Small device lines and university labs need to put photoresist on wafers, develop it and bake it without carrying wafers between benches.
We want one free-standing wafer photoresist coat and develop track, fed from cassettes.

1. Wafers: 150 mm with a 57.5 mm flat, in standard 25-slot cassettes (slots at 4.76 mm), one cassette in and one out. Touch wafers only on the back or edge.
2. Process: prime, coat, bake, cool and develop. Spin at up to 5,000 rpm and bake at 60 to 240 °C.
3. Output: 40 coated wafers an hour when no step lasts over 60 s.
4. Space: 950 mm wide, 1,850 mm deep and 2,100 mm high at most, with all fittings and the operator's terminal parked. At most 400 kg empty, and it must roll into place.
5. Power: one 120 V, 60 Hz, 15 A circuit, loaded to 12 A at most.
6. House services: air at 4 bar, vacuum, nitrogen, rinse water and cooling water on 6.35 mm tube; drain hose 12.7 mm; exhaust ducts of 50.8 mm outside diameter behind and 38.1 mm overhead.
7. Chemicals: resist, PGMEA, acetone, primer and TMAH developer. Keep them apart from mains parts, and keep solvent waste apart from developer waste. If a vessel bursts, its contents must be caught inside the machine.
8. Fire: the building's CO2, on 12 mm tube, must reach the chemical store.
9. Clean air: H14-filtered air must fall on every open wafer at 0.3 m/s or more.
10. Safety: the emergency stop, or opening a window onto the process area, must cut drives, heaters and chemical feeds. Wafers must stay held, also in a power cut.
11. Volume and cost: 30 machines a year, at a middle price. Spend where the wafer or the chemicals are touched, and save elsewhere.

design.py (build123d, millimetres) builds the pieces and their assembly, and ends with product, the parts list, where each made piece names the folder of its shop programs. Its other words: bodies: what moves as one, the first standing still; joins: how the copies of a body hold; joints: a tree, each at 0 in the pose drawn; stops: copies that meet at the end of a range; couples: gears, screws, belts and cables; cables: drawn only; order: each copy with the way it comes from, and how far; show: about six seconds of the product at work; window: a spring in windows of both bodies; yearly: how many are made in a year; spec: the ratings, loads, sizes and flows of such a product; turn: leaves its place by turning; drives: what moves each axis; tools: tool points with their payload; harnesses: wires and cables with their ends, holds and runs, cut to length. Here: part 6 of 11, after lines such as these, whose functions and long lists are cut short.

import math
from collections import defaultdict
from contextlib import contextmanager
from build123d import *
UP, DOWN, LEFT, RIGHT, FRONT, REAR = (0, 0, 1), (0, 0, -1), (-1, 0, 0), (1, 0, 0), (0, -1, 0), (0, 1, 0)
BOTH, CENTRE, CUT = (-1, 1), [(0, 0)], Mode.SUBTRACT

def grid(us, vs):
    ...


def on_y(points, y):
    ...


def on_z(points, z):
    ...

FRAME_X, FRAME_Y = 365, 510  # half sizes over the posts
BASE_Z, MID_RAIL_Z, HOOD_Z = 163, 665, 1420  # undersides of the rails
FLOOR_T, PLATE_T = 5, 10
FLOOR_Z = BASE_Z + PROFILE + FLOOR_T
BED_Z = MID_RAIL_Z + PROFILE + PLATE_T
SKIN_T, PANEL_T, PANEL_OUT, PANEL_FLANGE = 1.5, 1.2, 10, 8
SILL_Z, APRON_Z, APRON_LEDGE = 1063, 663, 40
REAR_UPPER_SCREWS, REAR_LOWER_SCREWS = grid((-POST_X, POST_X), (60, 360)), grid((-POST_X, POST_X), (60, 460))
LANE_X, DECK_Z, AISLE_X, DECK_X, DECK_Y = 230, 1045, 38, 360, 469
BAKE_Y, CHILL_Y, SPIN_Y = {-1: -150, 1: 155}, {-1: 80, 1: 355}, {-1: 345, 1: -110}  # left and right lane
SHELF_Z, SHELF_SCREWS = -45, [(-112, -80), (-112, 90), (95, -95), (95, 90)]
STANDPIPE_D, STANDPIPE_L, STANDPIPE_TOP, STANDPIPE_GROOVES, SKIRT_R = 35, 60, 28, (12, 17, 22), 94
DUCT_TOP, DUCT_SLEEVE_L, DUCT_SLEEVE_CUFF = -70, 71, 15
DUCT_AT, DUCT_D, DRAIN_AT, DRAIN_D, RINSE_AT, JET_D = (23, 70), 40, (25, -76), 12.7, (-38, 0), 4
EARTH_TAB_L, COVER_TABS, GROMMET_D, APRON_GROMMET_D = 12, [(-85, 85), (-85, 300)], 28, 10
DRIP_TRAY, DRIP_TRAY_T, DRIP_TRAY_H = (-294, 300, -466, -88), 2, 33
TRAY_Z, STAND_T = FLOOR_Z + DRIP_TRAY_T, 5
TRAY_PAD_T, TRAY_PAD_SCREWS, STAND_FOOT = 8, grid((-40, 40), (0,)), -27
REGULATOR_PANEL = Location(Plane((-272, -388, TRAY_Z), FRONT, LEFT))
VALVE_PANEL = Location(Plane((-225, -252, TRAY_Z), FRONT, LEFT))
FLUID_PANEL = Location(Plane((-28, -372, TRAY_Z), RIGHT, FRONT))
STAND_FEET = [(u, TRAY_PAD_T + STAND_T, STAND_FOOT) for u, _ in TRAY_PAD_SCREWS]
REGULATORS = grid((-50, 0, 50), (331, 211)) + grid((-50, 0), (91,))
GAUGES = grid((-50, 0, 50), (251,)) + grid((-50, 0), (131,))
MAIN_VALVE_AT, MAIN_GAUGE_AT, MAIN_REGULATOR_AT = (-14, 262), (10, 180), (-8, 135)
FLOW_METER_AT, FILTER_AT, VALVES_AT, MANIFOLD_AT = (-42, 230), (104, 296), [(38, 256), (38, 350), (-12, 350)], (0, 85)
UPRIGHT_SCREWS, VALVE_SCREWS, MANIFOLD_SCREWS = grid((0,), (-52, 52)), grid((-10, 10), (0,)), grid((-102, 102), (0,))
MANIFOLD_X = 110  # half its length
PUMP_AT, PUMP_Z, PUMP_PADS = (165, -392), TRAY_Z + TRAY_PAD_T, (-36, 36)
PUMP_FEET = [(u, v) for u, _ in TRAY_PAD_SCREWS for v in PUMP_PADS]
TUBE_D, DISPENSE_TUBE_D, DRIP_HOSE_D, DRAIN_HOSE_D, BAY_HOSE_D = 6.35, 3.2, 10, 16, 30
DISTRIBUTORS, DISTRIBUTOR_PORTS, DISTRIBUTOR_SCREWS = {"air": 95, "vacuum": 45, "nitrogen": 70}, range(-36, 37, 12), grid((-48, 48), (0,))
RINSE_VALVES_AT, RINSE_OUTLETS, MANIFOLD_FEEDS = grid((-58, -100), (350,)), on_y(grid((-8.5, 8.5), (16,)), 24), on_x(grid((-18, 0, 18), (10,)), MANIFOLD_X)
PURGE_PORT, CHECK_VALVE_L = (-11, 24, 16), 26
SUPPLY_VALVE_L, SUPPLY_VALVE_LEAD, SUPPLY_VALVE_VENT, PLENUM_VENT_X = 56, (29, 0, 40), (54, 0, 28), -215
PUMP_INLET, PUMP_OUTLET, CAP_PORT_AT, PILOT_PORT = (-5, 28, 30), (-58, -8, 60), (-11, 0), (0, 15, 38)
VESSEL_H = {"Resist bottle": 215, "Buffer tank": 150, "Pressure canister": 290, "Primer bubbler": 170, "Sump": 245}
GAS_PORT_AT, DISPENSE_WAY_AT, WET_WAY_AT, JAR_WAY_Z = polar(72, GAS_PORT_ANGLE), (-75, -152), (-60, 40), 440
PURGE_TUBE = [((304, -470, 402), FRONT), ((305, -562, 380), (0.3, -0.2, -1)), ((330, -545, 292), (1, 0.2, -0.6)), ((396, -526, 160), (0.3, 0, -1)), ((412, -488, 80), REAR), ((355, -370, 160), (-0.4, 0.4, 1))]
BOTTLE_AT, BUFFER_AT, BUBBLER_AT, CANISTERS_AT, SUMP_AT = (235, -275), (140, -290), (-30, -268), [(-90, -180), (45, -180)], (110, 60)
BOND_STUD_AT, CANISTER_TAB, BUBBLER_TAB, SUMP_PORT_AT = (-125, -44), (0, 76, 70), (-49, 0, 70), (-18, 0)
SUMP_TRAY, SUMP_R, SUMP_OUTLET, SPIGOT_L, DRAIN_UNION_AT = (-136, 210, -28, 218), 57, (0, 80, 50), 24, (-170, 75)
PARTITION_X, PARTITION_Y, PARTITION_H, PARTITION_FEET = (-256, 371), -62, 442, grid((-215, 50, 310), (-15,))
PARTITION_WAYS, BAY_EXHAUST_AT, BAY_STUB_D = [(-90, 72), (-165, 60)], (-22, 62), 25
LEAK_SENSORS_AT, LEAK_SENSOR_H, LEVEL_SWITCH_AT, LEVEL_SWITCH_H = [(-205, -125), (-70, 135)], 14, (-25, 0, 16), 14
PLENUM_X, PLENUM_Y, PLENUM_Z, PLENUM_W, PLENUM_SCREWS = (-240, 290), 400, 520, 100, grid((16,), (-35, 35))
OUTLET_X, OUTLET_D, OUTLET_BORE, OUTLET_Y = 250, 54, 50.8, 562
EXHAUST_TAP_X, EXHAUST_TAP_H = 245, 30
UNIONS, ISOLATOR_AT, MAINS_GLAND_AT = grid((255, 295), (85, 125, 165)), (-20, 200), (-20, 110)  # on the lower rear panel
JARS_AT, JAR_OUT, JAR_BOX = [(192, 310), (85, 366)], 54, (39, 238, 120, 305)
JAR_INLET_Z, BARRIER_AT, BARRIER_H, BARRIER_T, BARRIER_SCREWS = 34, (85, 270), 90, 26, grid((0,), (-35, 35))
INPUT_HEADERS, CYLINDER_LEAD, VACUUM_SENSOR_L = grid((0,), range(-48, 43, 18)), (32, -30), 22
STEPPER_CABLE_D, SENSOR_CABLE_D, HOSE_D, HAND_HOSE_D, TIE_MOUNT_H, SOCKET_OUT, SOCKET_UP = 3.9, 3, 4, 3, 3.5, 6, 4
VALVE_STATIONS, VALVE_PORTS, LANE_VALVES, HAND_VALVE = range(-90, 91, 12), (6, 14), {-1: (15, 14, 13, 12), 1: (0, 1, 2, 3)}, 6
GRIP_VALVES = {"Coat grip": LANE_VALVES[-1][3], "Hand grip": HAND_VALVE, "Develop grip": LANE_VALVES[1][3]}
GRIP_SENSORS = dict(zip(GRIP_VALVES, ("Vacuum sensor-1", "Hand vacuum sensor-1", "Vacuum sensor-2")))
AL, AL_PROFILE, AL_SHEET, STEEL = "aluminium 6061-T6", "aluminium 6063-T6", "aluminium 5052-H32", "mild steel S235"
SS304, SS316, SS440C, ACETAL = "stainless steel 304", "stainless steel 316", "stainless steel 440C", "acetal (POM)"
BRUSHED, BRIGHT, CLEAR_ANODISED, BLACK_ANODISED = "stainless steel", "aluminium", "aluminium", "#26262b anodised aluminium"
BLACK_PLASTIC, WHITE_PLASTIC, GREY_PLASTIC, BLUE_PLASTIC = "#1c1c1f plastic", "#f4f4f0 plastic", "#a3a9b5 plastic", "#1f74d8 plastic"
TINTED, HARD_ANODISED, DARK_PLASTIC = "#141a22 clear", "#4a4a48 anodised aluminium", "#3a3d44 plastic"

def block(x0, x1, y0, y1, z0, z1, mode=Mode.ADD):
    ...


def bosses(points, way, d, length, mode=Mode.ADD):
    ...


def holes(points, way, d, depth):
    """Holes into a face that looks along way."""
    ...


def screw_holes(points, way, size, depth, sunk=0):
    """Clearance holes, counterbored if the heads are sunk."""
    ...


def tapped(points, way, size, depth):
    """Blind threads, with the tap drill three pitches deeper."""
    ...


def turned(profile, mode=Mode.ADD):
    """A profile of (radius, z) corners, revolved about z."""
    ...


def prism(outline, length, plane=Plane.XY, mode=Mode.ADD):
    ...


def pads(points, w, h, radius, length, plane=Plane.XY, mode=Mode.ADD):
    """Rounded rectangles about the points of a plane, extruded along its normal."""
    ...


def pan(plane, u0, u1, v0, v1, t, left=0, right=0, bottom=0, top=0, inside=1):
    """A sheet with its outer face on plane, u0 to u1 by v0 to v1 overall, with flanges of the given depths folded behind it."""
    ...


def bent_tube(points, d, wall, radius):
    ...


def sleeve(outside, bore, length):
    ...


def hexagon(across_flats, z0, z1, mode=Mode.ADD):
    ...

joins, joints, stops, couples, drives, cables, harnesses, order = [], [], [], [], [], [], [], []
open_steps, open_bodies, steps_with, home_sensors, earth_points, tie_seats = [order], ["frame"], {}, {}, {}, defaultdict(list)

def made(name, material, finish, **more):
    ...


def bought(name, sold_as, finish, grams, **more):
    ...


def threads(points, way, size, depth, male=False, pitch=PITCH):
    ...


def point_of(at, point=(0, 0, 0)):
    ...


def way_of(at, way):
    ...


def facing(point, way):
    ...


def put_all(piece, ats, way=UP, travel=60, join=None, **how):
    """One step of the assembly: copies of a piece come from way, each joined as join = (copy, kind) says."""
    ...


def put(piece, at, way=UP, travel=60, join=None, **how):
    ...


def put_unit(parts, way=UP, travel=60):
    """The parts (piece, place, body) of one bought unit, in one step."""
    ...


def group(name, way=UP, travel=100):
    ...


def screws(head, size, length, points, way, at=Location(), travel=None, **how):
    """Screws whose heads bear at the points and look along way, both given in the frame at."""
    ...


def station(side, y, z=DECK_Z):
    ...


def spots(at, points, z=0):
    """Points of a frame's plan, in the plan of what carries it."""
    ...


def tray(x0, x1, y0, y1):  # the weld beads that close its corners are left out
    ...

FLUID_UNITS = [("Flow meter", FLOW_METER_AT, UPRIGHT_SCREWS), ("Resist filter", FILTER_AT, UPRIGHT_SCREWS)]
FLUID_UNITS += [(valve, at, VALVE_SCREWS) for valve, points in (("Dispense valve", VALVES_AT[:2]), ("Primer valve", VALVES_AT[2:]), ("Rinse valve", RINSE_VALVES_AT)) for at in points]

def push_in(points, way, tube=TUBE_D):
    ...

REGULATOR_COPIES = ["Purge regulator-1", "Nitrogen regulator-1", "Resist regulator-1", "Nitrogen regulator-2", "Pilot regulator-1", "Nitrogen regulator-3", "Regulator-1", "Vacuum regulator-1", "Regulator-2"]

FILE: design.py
def vent_cock(root, way, spout, through):
    """A needle valve with a knob on its end and a spout; drawn shut and as one with what it vents"""
    root, way = Vector(root), Vector(way)
    bosses([root], way, 8, 16)
    bosses([root + way * 16], way, 10, 6)
    bosses([root + way * 10], spout, 4, 11)
    bosses([root + way * 10], spout, 2, 11, CUT)
    holes([root + way * 7], way, 2, 7 + through)


@bought("Resist filter", "point-of-use filter 0.2 um, PTFE in PP, with vent cock and holder", "#27479c plastic", 150, threads=threads(on_z(UPRIGHT_SCREWS, 0), DOWN, 4, 8))
def make_resist_filter():
    with BuildPart() as part:
        block(-12, 12, -62, 62, 0, 12)
        bosses([(0, -55, 22)], REAR, 30, 110)
        bosses([(0, -68, 22)], REAR, 10, 136)
        vent_cock((10.5, 55, 22), REAR, UP, 4)
        bosses([(0, 48, 22)], REAR, 26, 4, CUT)  # where the gas gathers
        holes([(0, 68, 22)], REAR, TUBE_D + 0.1, 136)
        holes(on_z(UPRIGHT_SCREWS, 0), DOWN, 4, 8)
    return part.part


def pilot_port(x=0):
    return x, *PILOT_PORT[1:]


def diaphragm_valve(ports, actuators=(0,)):
    """The inlet is below; ports gives the tube at each port above."""
    pilots = [pilot_port(x) for x in actuators]
    with BuildPart() as part:
        pads(CENTRE, 34, 24, 2, 28)
        bosses(on_z(grid(actuators, (0,)), 28), UP, 24 - 4 * len(actuators), 16)
        bosses(on_z(grid(actuators, (0,)), 44), UP, 7, 6)  # flow needle
        bosses([(0, -12, 16)], FRONT, 12, 12)
        push_in([(0, -24, 16)], FRONT)
        for point, tube in ports.items():
            bosses([point], FRONT, 9, 13)
            push_in([point], REAR, tube)
        bosses(pilots, FRONT, 9, 10)
        push_in(pilots, REAR, HOSE_D)
        holes(on_z(VALVE_SCREWS, 0), DOWN, 4, 8)
    return part.part


@bought("Dispense valve", "air-operated PFA diaphragm valve with flow needle and suck-back, normally closed", DARK_PLASTIC, 90, threads=threads(on_z(VALVE_SCREWS, 0), DOWN, 4, 8))
def make_dispense_valve():
    return diaphragm_valve({(0, 24, 16): DISPENSE_TUBE_D})


@bought("Primer valve", "air-operated PFA diaphragm changeover valve, 3 ports, with flow needle", DARK_PLASTIC, 85, threads=threads(on_z(VALVE_SCREWS, 0), DOWN, 4, 8))
def make_primer_valve():  # at rest it shuts the bubbler off and purges the chamber with nitrogen
    return diaphragm_valve({(0, 24, 16): HOSE_D, PURGE_PORT: HOSE_D})


@bought("Rinse valve", "two air-operated PFA diaphragm valves on one inlet, each with flow needle and suck-back, normally closed", DARK_PLASTIC, 95, threads=threads(on_z(VALVE_SCREWS, 0), DOWN, 4, 8))
def make_rinse_valve():  # top and back are set to 20 and 60 ml/min of solvent, or 0.5 and 0.2 l/min of water
    return diaphragm_valve(dict(zip(RINSE_OUTLETS, (DISPENSE_TUBE_D, JET_D))), [x for x, _, _ in RINSE_OUTLETS])


@bought("Distributor", "push-in distributor block, 7 ports with reducers and plugs", GREY_PLASTIC, 70, threads=threads(on_z(DISTRIBUTOR_SCREWS, 0), DOWN, 4, 8))
def make_distributor():
    with BuildPart() as part:
        pads(CENTRE, 108, 16, 2, 20)
        push_in(on_z(grid(DISTRIBUTOR_PORTS, (0,)), 20), UP)
        holes([(DISTRIBUTOR_PORTS[-1], 0, 7)], RIGHT, 5, DISTRIBUTOR_PORTS[-1] - DISTRIBUTOR_PORTS[0])
        holes(on_z(DISTRIBUTOR_SCREWS, 0), DOWN, 4, 8)
    return part.part


@bought("Valve manifold", "solenoid valve manifold, 16 stations for air and vacuum, four of them 5/3 exhaust-centre on double pilot check blocks, with soft-start and dump valve, 24 V 0.5 W each", GREY_PLASTIC, 1330, threads=threads(on_z(MANIFOLD_SCREWS, 0), DOWN, 4, 8))
def make_valve_manifold():  # without current it dumps its supply and the pilots, the checks shut both lines of each cylinder, and the vacuum stations, normally open, keep the wafers as long as house vacuum lasts
    cylinders = [VALVE_STATIONS[k] for lane in LANE_VALVES.values() for k in lane[:2]]
    with BuildPart() as part:
        block(-MANIFOLD_X, MANIFOLD_X, -30, 30, 0, 20)
        with Locations(*[(x, 0, 35) for x in VALVE_STATIONS]):
            Box(10, 56, 30)
        with Locations(*[(x, 0, 57) for x in cylinders]):  # these valves stand higher by their check blocks
            Box(10, 56, 14)
        block(MANIFOLD_X - 48, MANIFOLD_X, -54, -30, 0, 36)  # dump valve
        push_in(on_y(grid(VALVE_STATIONS, VALVE_PORTS[:1]) + grid(cylinders, VALVE_PORTS[1:]), 30), REAR, HOSE_D)
        push_in(MANIFOLD_FEEDS, RIGHT)
        for s in BOTH:
            block(s * (MANIFOLD_X - 13), s * MANIFOLD_X, -28, 28, 20, 40)
            block(s * (MANIFOLD_X - 6.5), s * MANIFOLD_X, -23.5, 23.5, 24.3, 35.7, CUT)
        holes(on_z(MANIFOLD_SCREWS, 0), DOWN, 4, 8)
    return part.part


def vacuum_sensor(tube):
    """Stands in the line, between a station's port and its hose; behind the throttle in its stem the vacuum is full only while a wafer shuts the line."""
    with BuildPart() as part:
        pads([(0, -4)], 7, 15, 1, VACUUM_SENSOR_L)
        bosses([(0, 0, 0)], DOWN, HOSE_D + 0.1, 11)
        Hole(0.5)
        push_in([(0, 0, VACUUM_SENSOR_L)], UP, tube)
    return part.part


@bought("Vacuum sensor", "in-line vacuum sensor 0 to -100 kPa, 4 mm plug-in stem to 4 mm tube, 24 V", BLACK_PLASTIC, 5)
def make_vacuum_sensor():
    return vacuum_sensor(HOSE_D)


@bought("Hand vacuum sensor", "in-line vacuum sensor 0 to -100 kPa, 4 mm plug-in stem to 3 mm tube, 24 V", BLACK_PLASTIC, 5)
def make_hand_vacuum_sensor():
    return vacuum_sensor(HAND_HOSE_D)


@bought("Resist pump", "bellows dispense pump, PTFE, 0.5 to 10 ml, stepper 24 V 20 W, with check valves", BLUE_PLASTIC, 1900)
def make_resist_pump():
    with BuildPart() as part:
        pads(CENTRE, 120, 86, 4, 3)
        pads(CENTRE, 116, 56, 5, 88)
        bosses(on_z(grid((-35, 35), (0,)), 88), UP, 14, 16)
        push_in([PUMP_INLET], REAR)
        push_in([PUMP_OUTLET], LEFT)
        screw_holes(on_z(PUMP_FEET, 0), DOWN, 5, 3)
    return part.part


def vessel(name, d, neck, wall, dip_tube=True, relief_valve=True, second_port=CAP_PORT_AT):
    """Its cap has a port in the middle and a second one beside it."""
    r, n, h = d / 2, neck / 2, VESSEL_H[name]
    with BuildPart() as part:
        turned([(0, 0), (r - 4, 0), (r, 4), (r, h - 45), (n, h - 22), (n, h), (3.3, h), (3.3, h - 10), (n - wall, h - 10), (n - wall, h - 23), (r - wall, h - 46), (r - wall, 5), (0, 5)])
        holes([(*second_port, h)], UP, TUBE_D + 0.1, 10)
        if relief_valve:
            bosses([(n - 7, 0, h)], UP, 10, 14)
        if dip_tube:
            turned([(3.3, 10), (4.3, 10), (4.3, h - 10), (3.3, h - 10)])
    return part.part


@bought("Resist bottle", "amber glass bottle 1 l with pressure cap, dip tube and 0.5 bar relief valve", "#4a2a10 plastic", 600)
def make_resist_bottle():
    return vessel("Resist bottle", 100, 40, 3)


@bought("Buffer tank", "PFA buffer tank 250 ml with level switch and vent cock", WHITE_PLASTIC, 210)
def make_buffer_tank():  # after a change of bottle its cock is opened until the tank is full
    tank = vessel("Buffer tank", 60, 36, 3, relief_valve=False)
    with BuildPart() as part:
        add(tank)
        vent_cock((12, 0, VESSEL_H["Buffer tank"]), UP, FRONT, 10)
    return part.part


def with_earthing_tab(shell, tip, way):
    with BuildPart() as part:
        add(shell)
        prism([(-3.15, -0.4), (3.15, -0.4), (3.15, 0.4), (-3.15, 0.4)], -12, Plane(tip, Vector(way).cross(Vector(UP)), way))  # IEC 61210, 6.3 x 0.8
    return part.part


@bought("Pressure canister", "stainless pressure canister 3 l, lined, 2 bar, with dip tube and relief valve", BRUSHED, 1900)
def make_pressure_canister():
    return with_earthing_tab(vessel("Pressure canister", 130, 70, 2), CANISTER_TAB, REAR)


@bought("Primer bubbler", "stainless bubbler 0.5 l for primer, 1 bar, with dip tube, FFKM-seated inlet check valve and relief valve", BRUSHED, 730)
def make_primer_bubbler():  # the check valve on its dip tube opens at 0.03 bar, and keeps the primer out of the nitrogen line
    shell, h = with_earthing_tab(vessel("Primer bubbler", 76, 40, 2), BUBBLER_TAB, LEFT), VESSEL_H["Primer bubbler"]
    with BuildPart() as part:
        add(shell)
        hexagon(12, h, h + CHECK_VALVE_L)
        push_in([(0, 0, h + CHECK_VALVE_L)], UP)
        holes([(0, 0, h + CHECK_VALVE_L)], UP, 3, CHECK_VALVE_L)
    return part.part


def hose_spigot(root, way, d, through):
    """A barbed tail for a hose of bore d; its hole goes on through the wall behind it."""
    tip = Vector(root) + Vector(way) * SPIGOT_L
    bosses([tip], -Vector(way), d, SPIGOT_L + 1)
    with Locations(*[Plane(tip - Vector(way) * back, z_dir=way) for back in (3, 11)]):
        Cone(d / 2 + 0.6, d / 2, 5)
    holes([tip], way, int(d - 3), SPIGOT_L + through)


@bought("Sump", "waste tank 2 l, HDPE, vented, with level switch and barbed inlets and outlet", WHITE_PLASTIC, 250)
def make_sump():  # empties by its own fall into the facility's drain; the level switch reports a blocked one
    r, neck, h = SUMP_R, 30, VESSEL_H["Sump"]
    with BuildPart() as part:
        turned([(0, 0), (r - 4, 0), (r, 4), (r, h - 45), (neck, h - 22), (neck, h), (0, h)])
        turned([(0, 5), (r - 2, 5), (r - 2, h - 46), (neck - 2, h - 23), (neck - 2, h - 10), (0, h - 10)], CUT)
        holes([(0, 20, h)], UP, 4, 10)
        hose_spigot((0, 0, h), UP, DRAIN_D, 10)
        hose_spigot((*SUMP_PORT_AT, h), UP, DRIP_HOSE_D - 2, 10)
        bosses([(0, r - 1, SUMP_OUTLET[2])], REAR, DRAIN_D, SUMP_OUTLET[1] - r + 1)
        hose_spigot(SUMP_OUTLET, REAR, DRAIN_D, SUMP_OUTLET[1] - r + 4)
    return part.part


@made("Sump tray", SS316, BRUSHED)
def make_sump_tray():
    with BuildPart() as part:
        tray(*SUMP_TRAY)
    return part.part


@bought("Leak sensor", "liquid leak switch, PFA, two-wire, normally closed, 24 V, in a self-adhesive holder", WHITE_PLASTIC, 12)
def make_leak_sensor():
    with BuildPart() as part:
        turned([(0, 0), (14, 0), (14, 3), (11, 3), (11, 10), (4, LEAK_SENSOR_H), (0, LEAK_SENSOR_H)])
    return part.part


@made("Partition", AL_SHEET, BLACK_ANODISED)
def make_partition():  # parts the chemicals from the mains gear; the exhaust takes 15 m3/h from the tray, 90 changes of the wet bay's air an hour
    left, right = PARTITION_X
    with BuildPart() as part:
        pan(Plane((0, 0, 0), LEFT, REAR), -right, -left, 0, PARTITION_H, 2, 24, 24, 24)
        pads([(DUCTS_AT[1][0], PARTITION_H)], DUCT_D + 14, 2 * (FLOOR_Z + PARTITION_H - PLENUM_Z) + DUCT_D + 14, 20, 2, Plane.XZ, CUT)
        holes(on_y(PARTITION_WAYS, 0), REAR, GROMMET_D, 2)
        holes(on_y([BAY_EXHAUST_AT], 0), REAR, 28.5, 2)
        screw_holes(on_z(PARTITION_FEET, 0), DOWN, 5, 2)
    return part.part


@bought("Bay spigot", "snap-in bulkhead connector for 25 mm hose and a 28.5 hole, PP", GREY_PLASTIC, 9)
def make_bay_spigot():
    with BuildPart() as part:
        turned([(0, 0), (13, 0), (13, -7), (13.8, -7), (14.7, -2.1), (14.2, -2.1), (14.2, 0), (17, 0), (17, 5), (0, 5)])
        hose_spigot((0, 0, 5), UP, BAY_STUB_D, 5)
    return part.part


def fit_partition():
    at = Pos(0, PARTITION_Y, FLOOR_Z)
    with group("partition", RIGHT, 700):
        put("Partition", at)
        put_all("Grommet", [at * facing(point, FRONT) for point in on_y(PARTITION_WAYS, 0)], REAR)
        put("Bay spigot", at * facing(on_y([BAY_EXHAUST_AT], 0)[0], REAR), REAR, join=("Partition-1", "snap"))
    earth_points["Partition"] = screws("Button", 5, 8, on_z(PARTITION_FEET, 2), UP, at)[0]


def fit_wet_bay():
    fit_partition()
    feet = [at * Location(Plane((0, 0, STAND_FOOT), RIGHT, REAR)) for at in (REGULATOR_PANEL, VALVE_PANEL, FLUID_PANEL)]
    with group("drip tray", UP, 450):
        basin = put("Drip tray", Pos(0, 0, FLOOR_Z), join=("Floor plate-1", "glue"))  # bedded in adhesive sealant
        put_all("Tray pad", feet + [Pos(*PUMP_AT, TRAY_Z) * Pos(0, v) for v in PUMP_PADS], join=(basin, "weld"))
    regulators = defaultdict(list)
    for copy, spot in zip(REGULATOR_COPIES, REGULATORS):
        regulators[copy.rpartition("-")[0]].append(spot)
    for piece, at, knobs, gauges in (
        ("Regulator panel", REGULATOR_PANEL, regulators, GAUGES),
        ("Valve panel", VALVE_PANEL, {"Regulator": [MAIN_REGULATOR_AT], "Air shut-off": [MAIN_VALVE_AT]}, [MAIN_GAUGE_AT]),
    ):
        put(piece, at)
        earth_points[piece] = screws("Button", 5, 12, STAND_FEET, REAR, at)[0]
        for valve, points in knobs.items():
            put_all(valve, [at * Pos(u, v, -STAND_T) for u, v in points], RIGHT)
            put_all("Regulator nut", [at * Pos(u, v) for u, v in points], LEFT)
        for u, v in gauges:
            put_unit([("Gauge", at * Pos(u, v), "frame"), ("Gauge dial", at * Pos(u, v, 27), "frame")], LEFT)
        put_all("Nut M10", [at * facing(point, DOWN) for point in on_z(gauges, -STAND_T)], RIGHT)
    put("Fluid panel", FLUID_PANEL)
    screws("Button", 5, 12, STAND_FEET, REAR, FLUID_PANEL)
    manifold = FLUID_PANEL * Pos(*MANIFOLD_AT, -STAND_T) * Rot(0, 180, 0)
    distributors = [("Distributor", VALVE_PANEL * Pos(0, v, -STAND_T) * Rot(0, 180, 0), DISTRIBUTOR_SCREWS) for v in DISTRIBUTORS.values()]
    for piece, at, bolts in [*[(piece, FLUID_PANEL * Pos(*at), bolts) for piece, at, bolts in FLUID_UNITS], ("Valve manifold", manifold, MANIFOLD_SCREWS), *distributors]:
        put(piece, at, way_of(at, UP))
        screws("Cap", 4, 12, on_z(bolts, -STAND_T), DOWN, at)
    for name, k in GRIP_VALVES.items():
        seat = manifold * Location(Plane((VALVE_STATIONS[k], 30, VALVE_PORTS[0]), RIGHT, REAR))
        put(GRIP_SENSORS[name].rpartition("-")[0], seat, UP, 20, ("Valve manifold-1", "press"))  # its stem is gripped by the port's push-in collet
    put("Resist pump", Pos(*PUMP_AT, PUMP_Z))
    screws("Button", 5, 10, on_z(PUMP_FEET, 3), UP, Pos(*PUMP_AT, PUMP_Z))
    for piece, points in (("Resist bottle", [BOTTLE_AT]), ("Buffer tank", [BUFFER_AT]), ("Primer bubbler", [BUBBLER_AT]), ("Pressure canister", CANISTERS_AT)):
        put_all(piece, [Pos(x, y, TRAY_Z) for x, y in points], UP, 420, ("Drip tray-1", "rests"))
    for x, shift in ((-35, 0), (35, 9)):
        port = ["frame", (PUMP_AT[0] + x, PUMP_AT[1], PUMP_Z + 104), UP]
        cables.append({"d": 6.35, "finish": "#d3d58c plastic", "through": [port, *[["frame", (u + shift, v, z + shift), way] for (u, v, z), way in PURGE_TUBE]]})  # purge and vent tube, drawn only
    put("Sump tray", Pos(0, 0, FLOOR_Z), RIGHT, 520, ("Floor plate-1", "rests"))
    put("Sump", Pos(*SUMP_AT, TRAY_Z), UP, 420, ("Sump tray-1", "rests"))
    for (x, y), basin in zip(LEAK_SENSORS_AT, ("Drip tray-1", "Sump tray-1")):
        put("Leak sensor", Pos(x, y, TRAY_Z), join=(basin, "glue"))
    stud = put("Earth stud", Pos(*BOND_STUD_AT, FLOOR_Z))
    ways = [(x, PARTITION_Y, FLOOR_Z + z) for x, z in PARTITION_WAYS]
    bond("Solvent bond", stud, 0, RIGHT, wire_end("Pressure canister-1", "spade 6.3", CANISTER_TAB, REAR), ways[0])
    bond("Primer bond", stud, 1, LEFT, wire_end("Primer bubbler-1", "spade 6.3", BUBBLER_TAB, LEFT), ways[1], (CANISTERS_AT[0][0] - 72, CANISTERS_AT[0][1], TRAY_Z + 25))
    floor, pad = (wire_end(earth_points[piece], "ring M5", (0, 0, 0), RIGHT, UP) | {"out": out} for piece, out in (("Partition", LEFT), ("Valve panel", REAR)))
    earth_wire("Tray bond", floor, pad, (PARTITION_X[0], DRIP_TRAY[3] - 20, FLOOR_Z + DRIP_TRAY_H + 15))


# ---------------------------------------------------------------- Bowl exhaust and facility panel

DUCT_RISE = DECK_Z + SHELF_Z + DUCT_TOP - PLENUM_Z
DUCTS_AT = {side: point_of(station(side, SPIN_Y[side]), DUCT_AT)[:2] for side in BOTH}
PLENUM_INSIDE = PLENUM_W / 2 - 2
ELBOW_SOCKET = PLENUM_Y + PLENUM_INSIDE + 6 - OUTLET_Y
DUCT_PATH = [(0, 0, DUCT_RISE), (0, 0, 0), (0, PLENUM_Y - PLENUM_INSIDE - DUCTS_AT[1][1], 0)], DUCT_D, 1.5, 120


@made("Plenum", SS304, BRUSHED)
def make_plenum():
    start, end = PLENUM_X
    with BuildPart() as part:
        with BuildSketch(Plane.YZ.offset(start)):
            RectangleRounded(PLENUM_W, PLENUM_W, 4)
            RectangleRounded(2 * PLENUM_INSIDE, 2 * PLENUM_INSIDE, 2, mode=CUT)
        extrude(amount=end - start)
        holes([(DUCTS_AT[-1][0], DUCTS_AT[-1][1] - PLENUM_Y, PLENUM_W / 2)], UP, DUCT_D + 0.2, 3)
        holes([(DUCTS_AT[1][0], -PLENUM_W / 2, 0)], FRONT, DUCT_D + 0.2, 3)
        holes([(OUTLET_X, PLENUM_W / 2, 0)], REAR, OUTLET_D + 0.2, 3)
        holes([(EXHAUST_TAP_X, 0, PLENUM_W / 2)], UP, 6, 3)
        holes([(EXHAUST_TAP_X, 0, -PLENUM_W / 2)], DOWN, 6, 3)  # drains what condenses
        holes([(BAY_EXHAUST_AT[0], -PLENUM_W / 2, 0)], FRONT, BAY_STUB_D + 0.2, 3)
        holes([(PLENUM_VENT_X, -PLENUM_W / 2, 0)], FRONT, 5, 3)
    return part.part


@made("Plenum end", SS304, BRUSHED)
def make_plenum_end():
    top = BED_Z - PLATE_T - PLENUM_Z
    with BuildPart() as part:
        pan(Plane((0, 0, 0), FRONT, LEFT), -54, 54, -54, top, 2, top=26)
        screw_holes(on_z(PLENUM_SCREWS, top), UP, 5, 2)
    return part.part


@made("Plenum boss", SS304, BRUSHED)
def make_plenum_boss():
    with BuildPart() as part:
        add(sleeve(18, 6, EXHAUST_TAP_H))
        tapped([(0, 0, EXHAUST_TAP_H)], UP, 10, 12)
    return part.part


@bought("Exhaust switch", "diaphragm suction switch 50 to 500 Pa, M10 stem, 24 V", GREY_PLASTIC, 110, threads=threads([(0, 0, 0)], UP, 10, 9, male=True))
def make_exhaust_switch():  # blocks dispensing when the bowls' exhaust fails
    with BuildPart() as part:
        turned([(0, -9), (5, -9), (5, 0), (7, 0), (7, 10), (29, 14), (29, 28), (22, 30), (22, 54), (20, 56), (0, 56)])
        hexagon(17, 0, 8)
        holes([(0, 0, -9)], DOWN, 4, 25)
    return part.part


@bought("Screw plug", "hexagon screw plug M10 with PTFE seal, stainless", BRUSHED, 17, threads=threads([(0, 0, 0)], UP, 10, 9, male=True))
def make_screw_plug():
    with BuildPart() as part:
        bosses([(0, 0, 0)], DOWN, 10, 9)
        hexagon(17, 0, 6)
    return part.part


@made("Bay stub", SS304, BRUSHED)
def make_bay_stub():
    return sleeve(BAY_STUB_D, BAY_STUB_D - 3, SPIGOT_L + 6)


@bought("Duct sleeve", "bellows sleeve 40 to 35 mm, EPDM, with hose clip", "black rubber", 30, material="rubber EPDM")
def make_duct_sleeve():  # takes up 5 of offset between the welded duct and the bowl, whose standpipe pushes into its lip
    low, high, cuff, top = DUCT_D / 2, STANDPIPE_D / 2 - 0.2, DUCT_SLEEVE_CUFF, DUCT_SLEEVE_L
    folds = [(low + 2.5 * (k % 2), cuff + 2 + 4.5 * k) for k in range(7)]
    inside = [(low, 0), *folds, (high, top - cuff - 3), (high, top - 3), (high + 1.5, top)]
    with BuildPart() as part:
        turned(inside + [(radius + 2, z) for radius, z in reversed(inside)])
    return part.part


@made("Coater duct", SS304, BRUSHED)
def make_coater_duct():
    return sleeve(DUCT_D, DUCT_D - 3, DUCT_RISE - PLENUM_INSIDE)


@made("Developer duct", SS304, BRUSHED)
def make_developer_duct():
    with BuildPart() as part:
        bent_tube(*DUCT_PATH)
    return part.part


@made("Exhaust outlet", SS304, BRUSHED)
def make_exhaust_outlet():
    return sleeve(OUTLET_D, OUTLET_BORE, 20)


@bought("Exhaust elbow", "PVC elbow with damper, 50.8 mm bore", "#8f95a3 plastic", 380, threads=threads([(0, ELBOW_SOCKET + 7, 37)], UP, 5, 10))
def make_exhaust_elbow():
    socket = ELBOW_SOCKET
    with BuildPart() as part:
        turned([(0, -36), (36, -36), (36, 105), (28, 122), (28, 138), (OUTLET_BORE / 2, 138), (OUTLET_BORE / 2, -30), (0, -30)])
        bosses([(0, socket, 0)], REAR, 62, -socket)
        bosses([(0, socket + 7, 0)], UP, 12, 37)  # for the screw that holds it on the outlet
        holes([(0, socket + 7, 37)], UP, 5, 12)
        holes([(0, socket, 0)], FRONT, OUTLET_D + 0.1, 14)
        holes([(0, socket, 0)], FRONT, 50, -socket)
    return part.part


@made("Lower rear panel", SS304, BRUSHED)
def make_lower_rear_panel():
    h = APRON_Z - BASE_Z - 1
    with BuildPart() as part:
        pads([(0, h / 2)], 2 * FRAME_X - 4, h, 2, SKIN_T)
        screw_holes(on_z(REAR_LOWER_SCREWS, 0), DOWN, 6, SKIN_T)
        screw_holes(spots(Pos(*BARRIER_AT), BARRIER_SCREWS), DOWN, 4, SKIN_T)
        for points, d in ((UNIONS, 12.5), ([ISOLATOR_AT, DRAIN_UNION_AT], 22.3), ([MAINS_GLAND_AT], 16.5), ([(u, JAR_WAY_Z) for u, _ in JARS_AT], GROMMET_D), ([(-OUTLET_X, PLENUM_Z - BASE_Z)], OUTLET_D + 22)):
            holes(on_z(points, 0), DOWN, d, SKIN_T)
    return part.part


@bought("Bulkhead union", "bulkhead union for 6.35 mm tube, stainless", BRUSHED, 45, threads=threads([(0, 0, 0)], UP, 12, 28, male=True))
def make_bulkhead_union():  # air, vacuum, nitrogen, rinse water, cooling water
    with BuildPart() as part:
        bosses([(0, 0, -28)], UP, 12, 54)
        hexagon(17, 0, 6)
        hexagon(14, 14, 26)
        Hole(2.4)
        holes([(0, 0, 26)], UP, 6.6, 16)
        holes([(0, 0, -28)], DOWN, 6.6, 16)
    return part.part
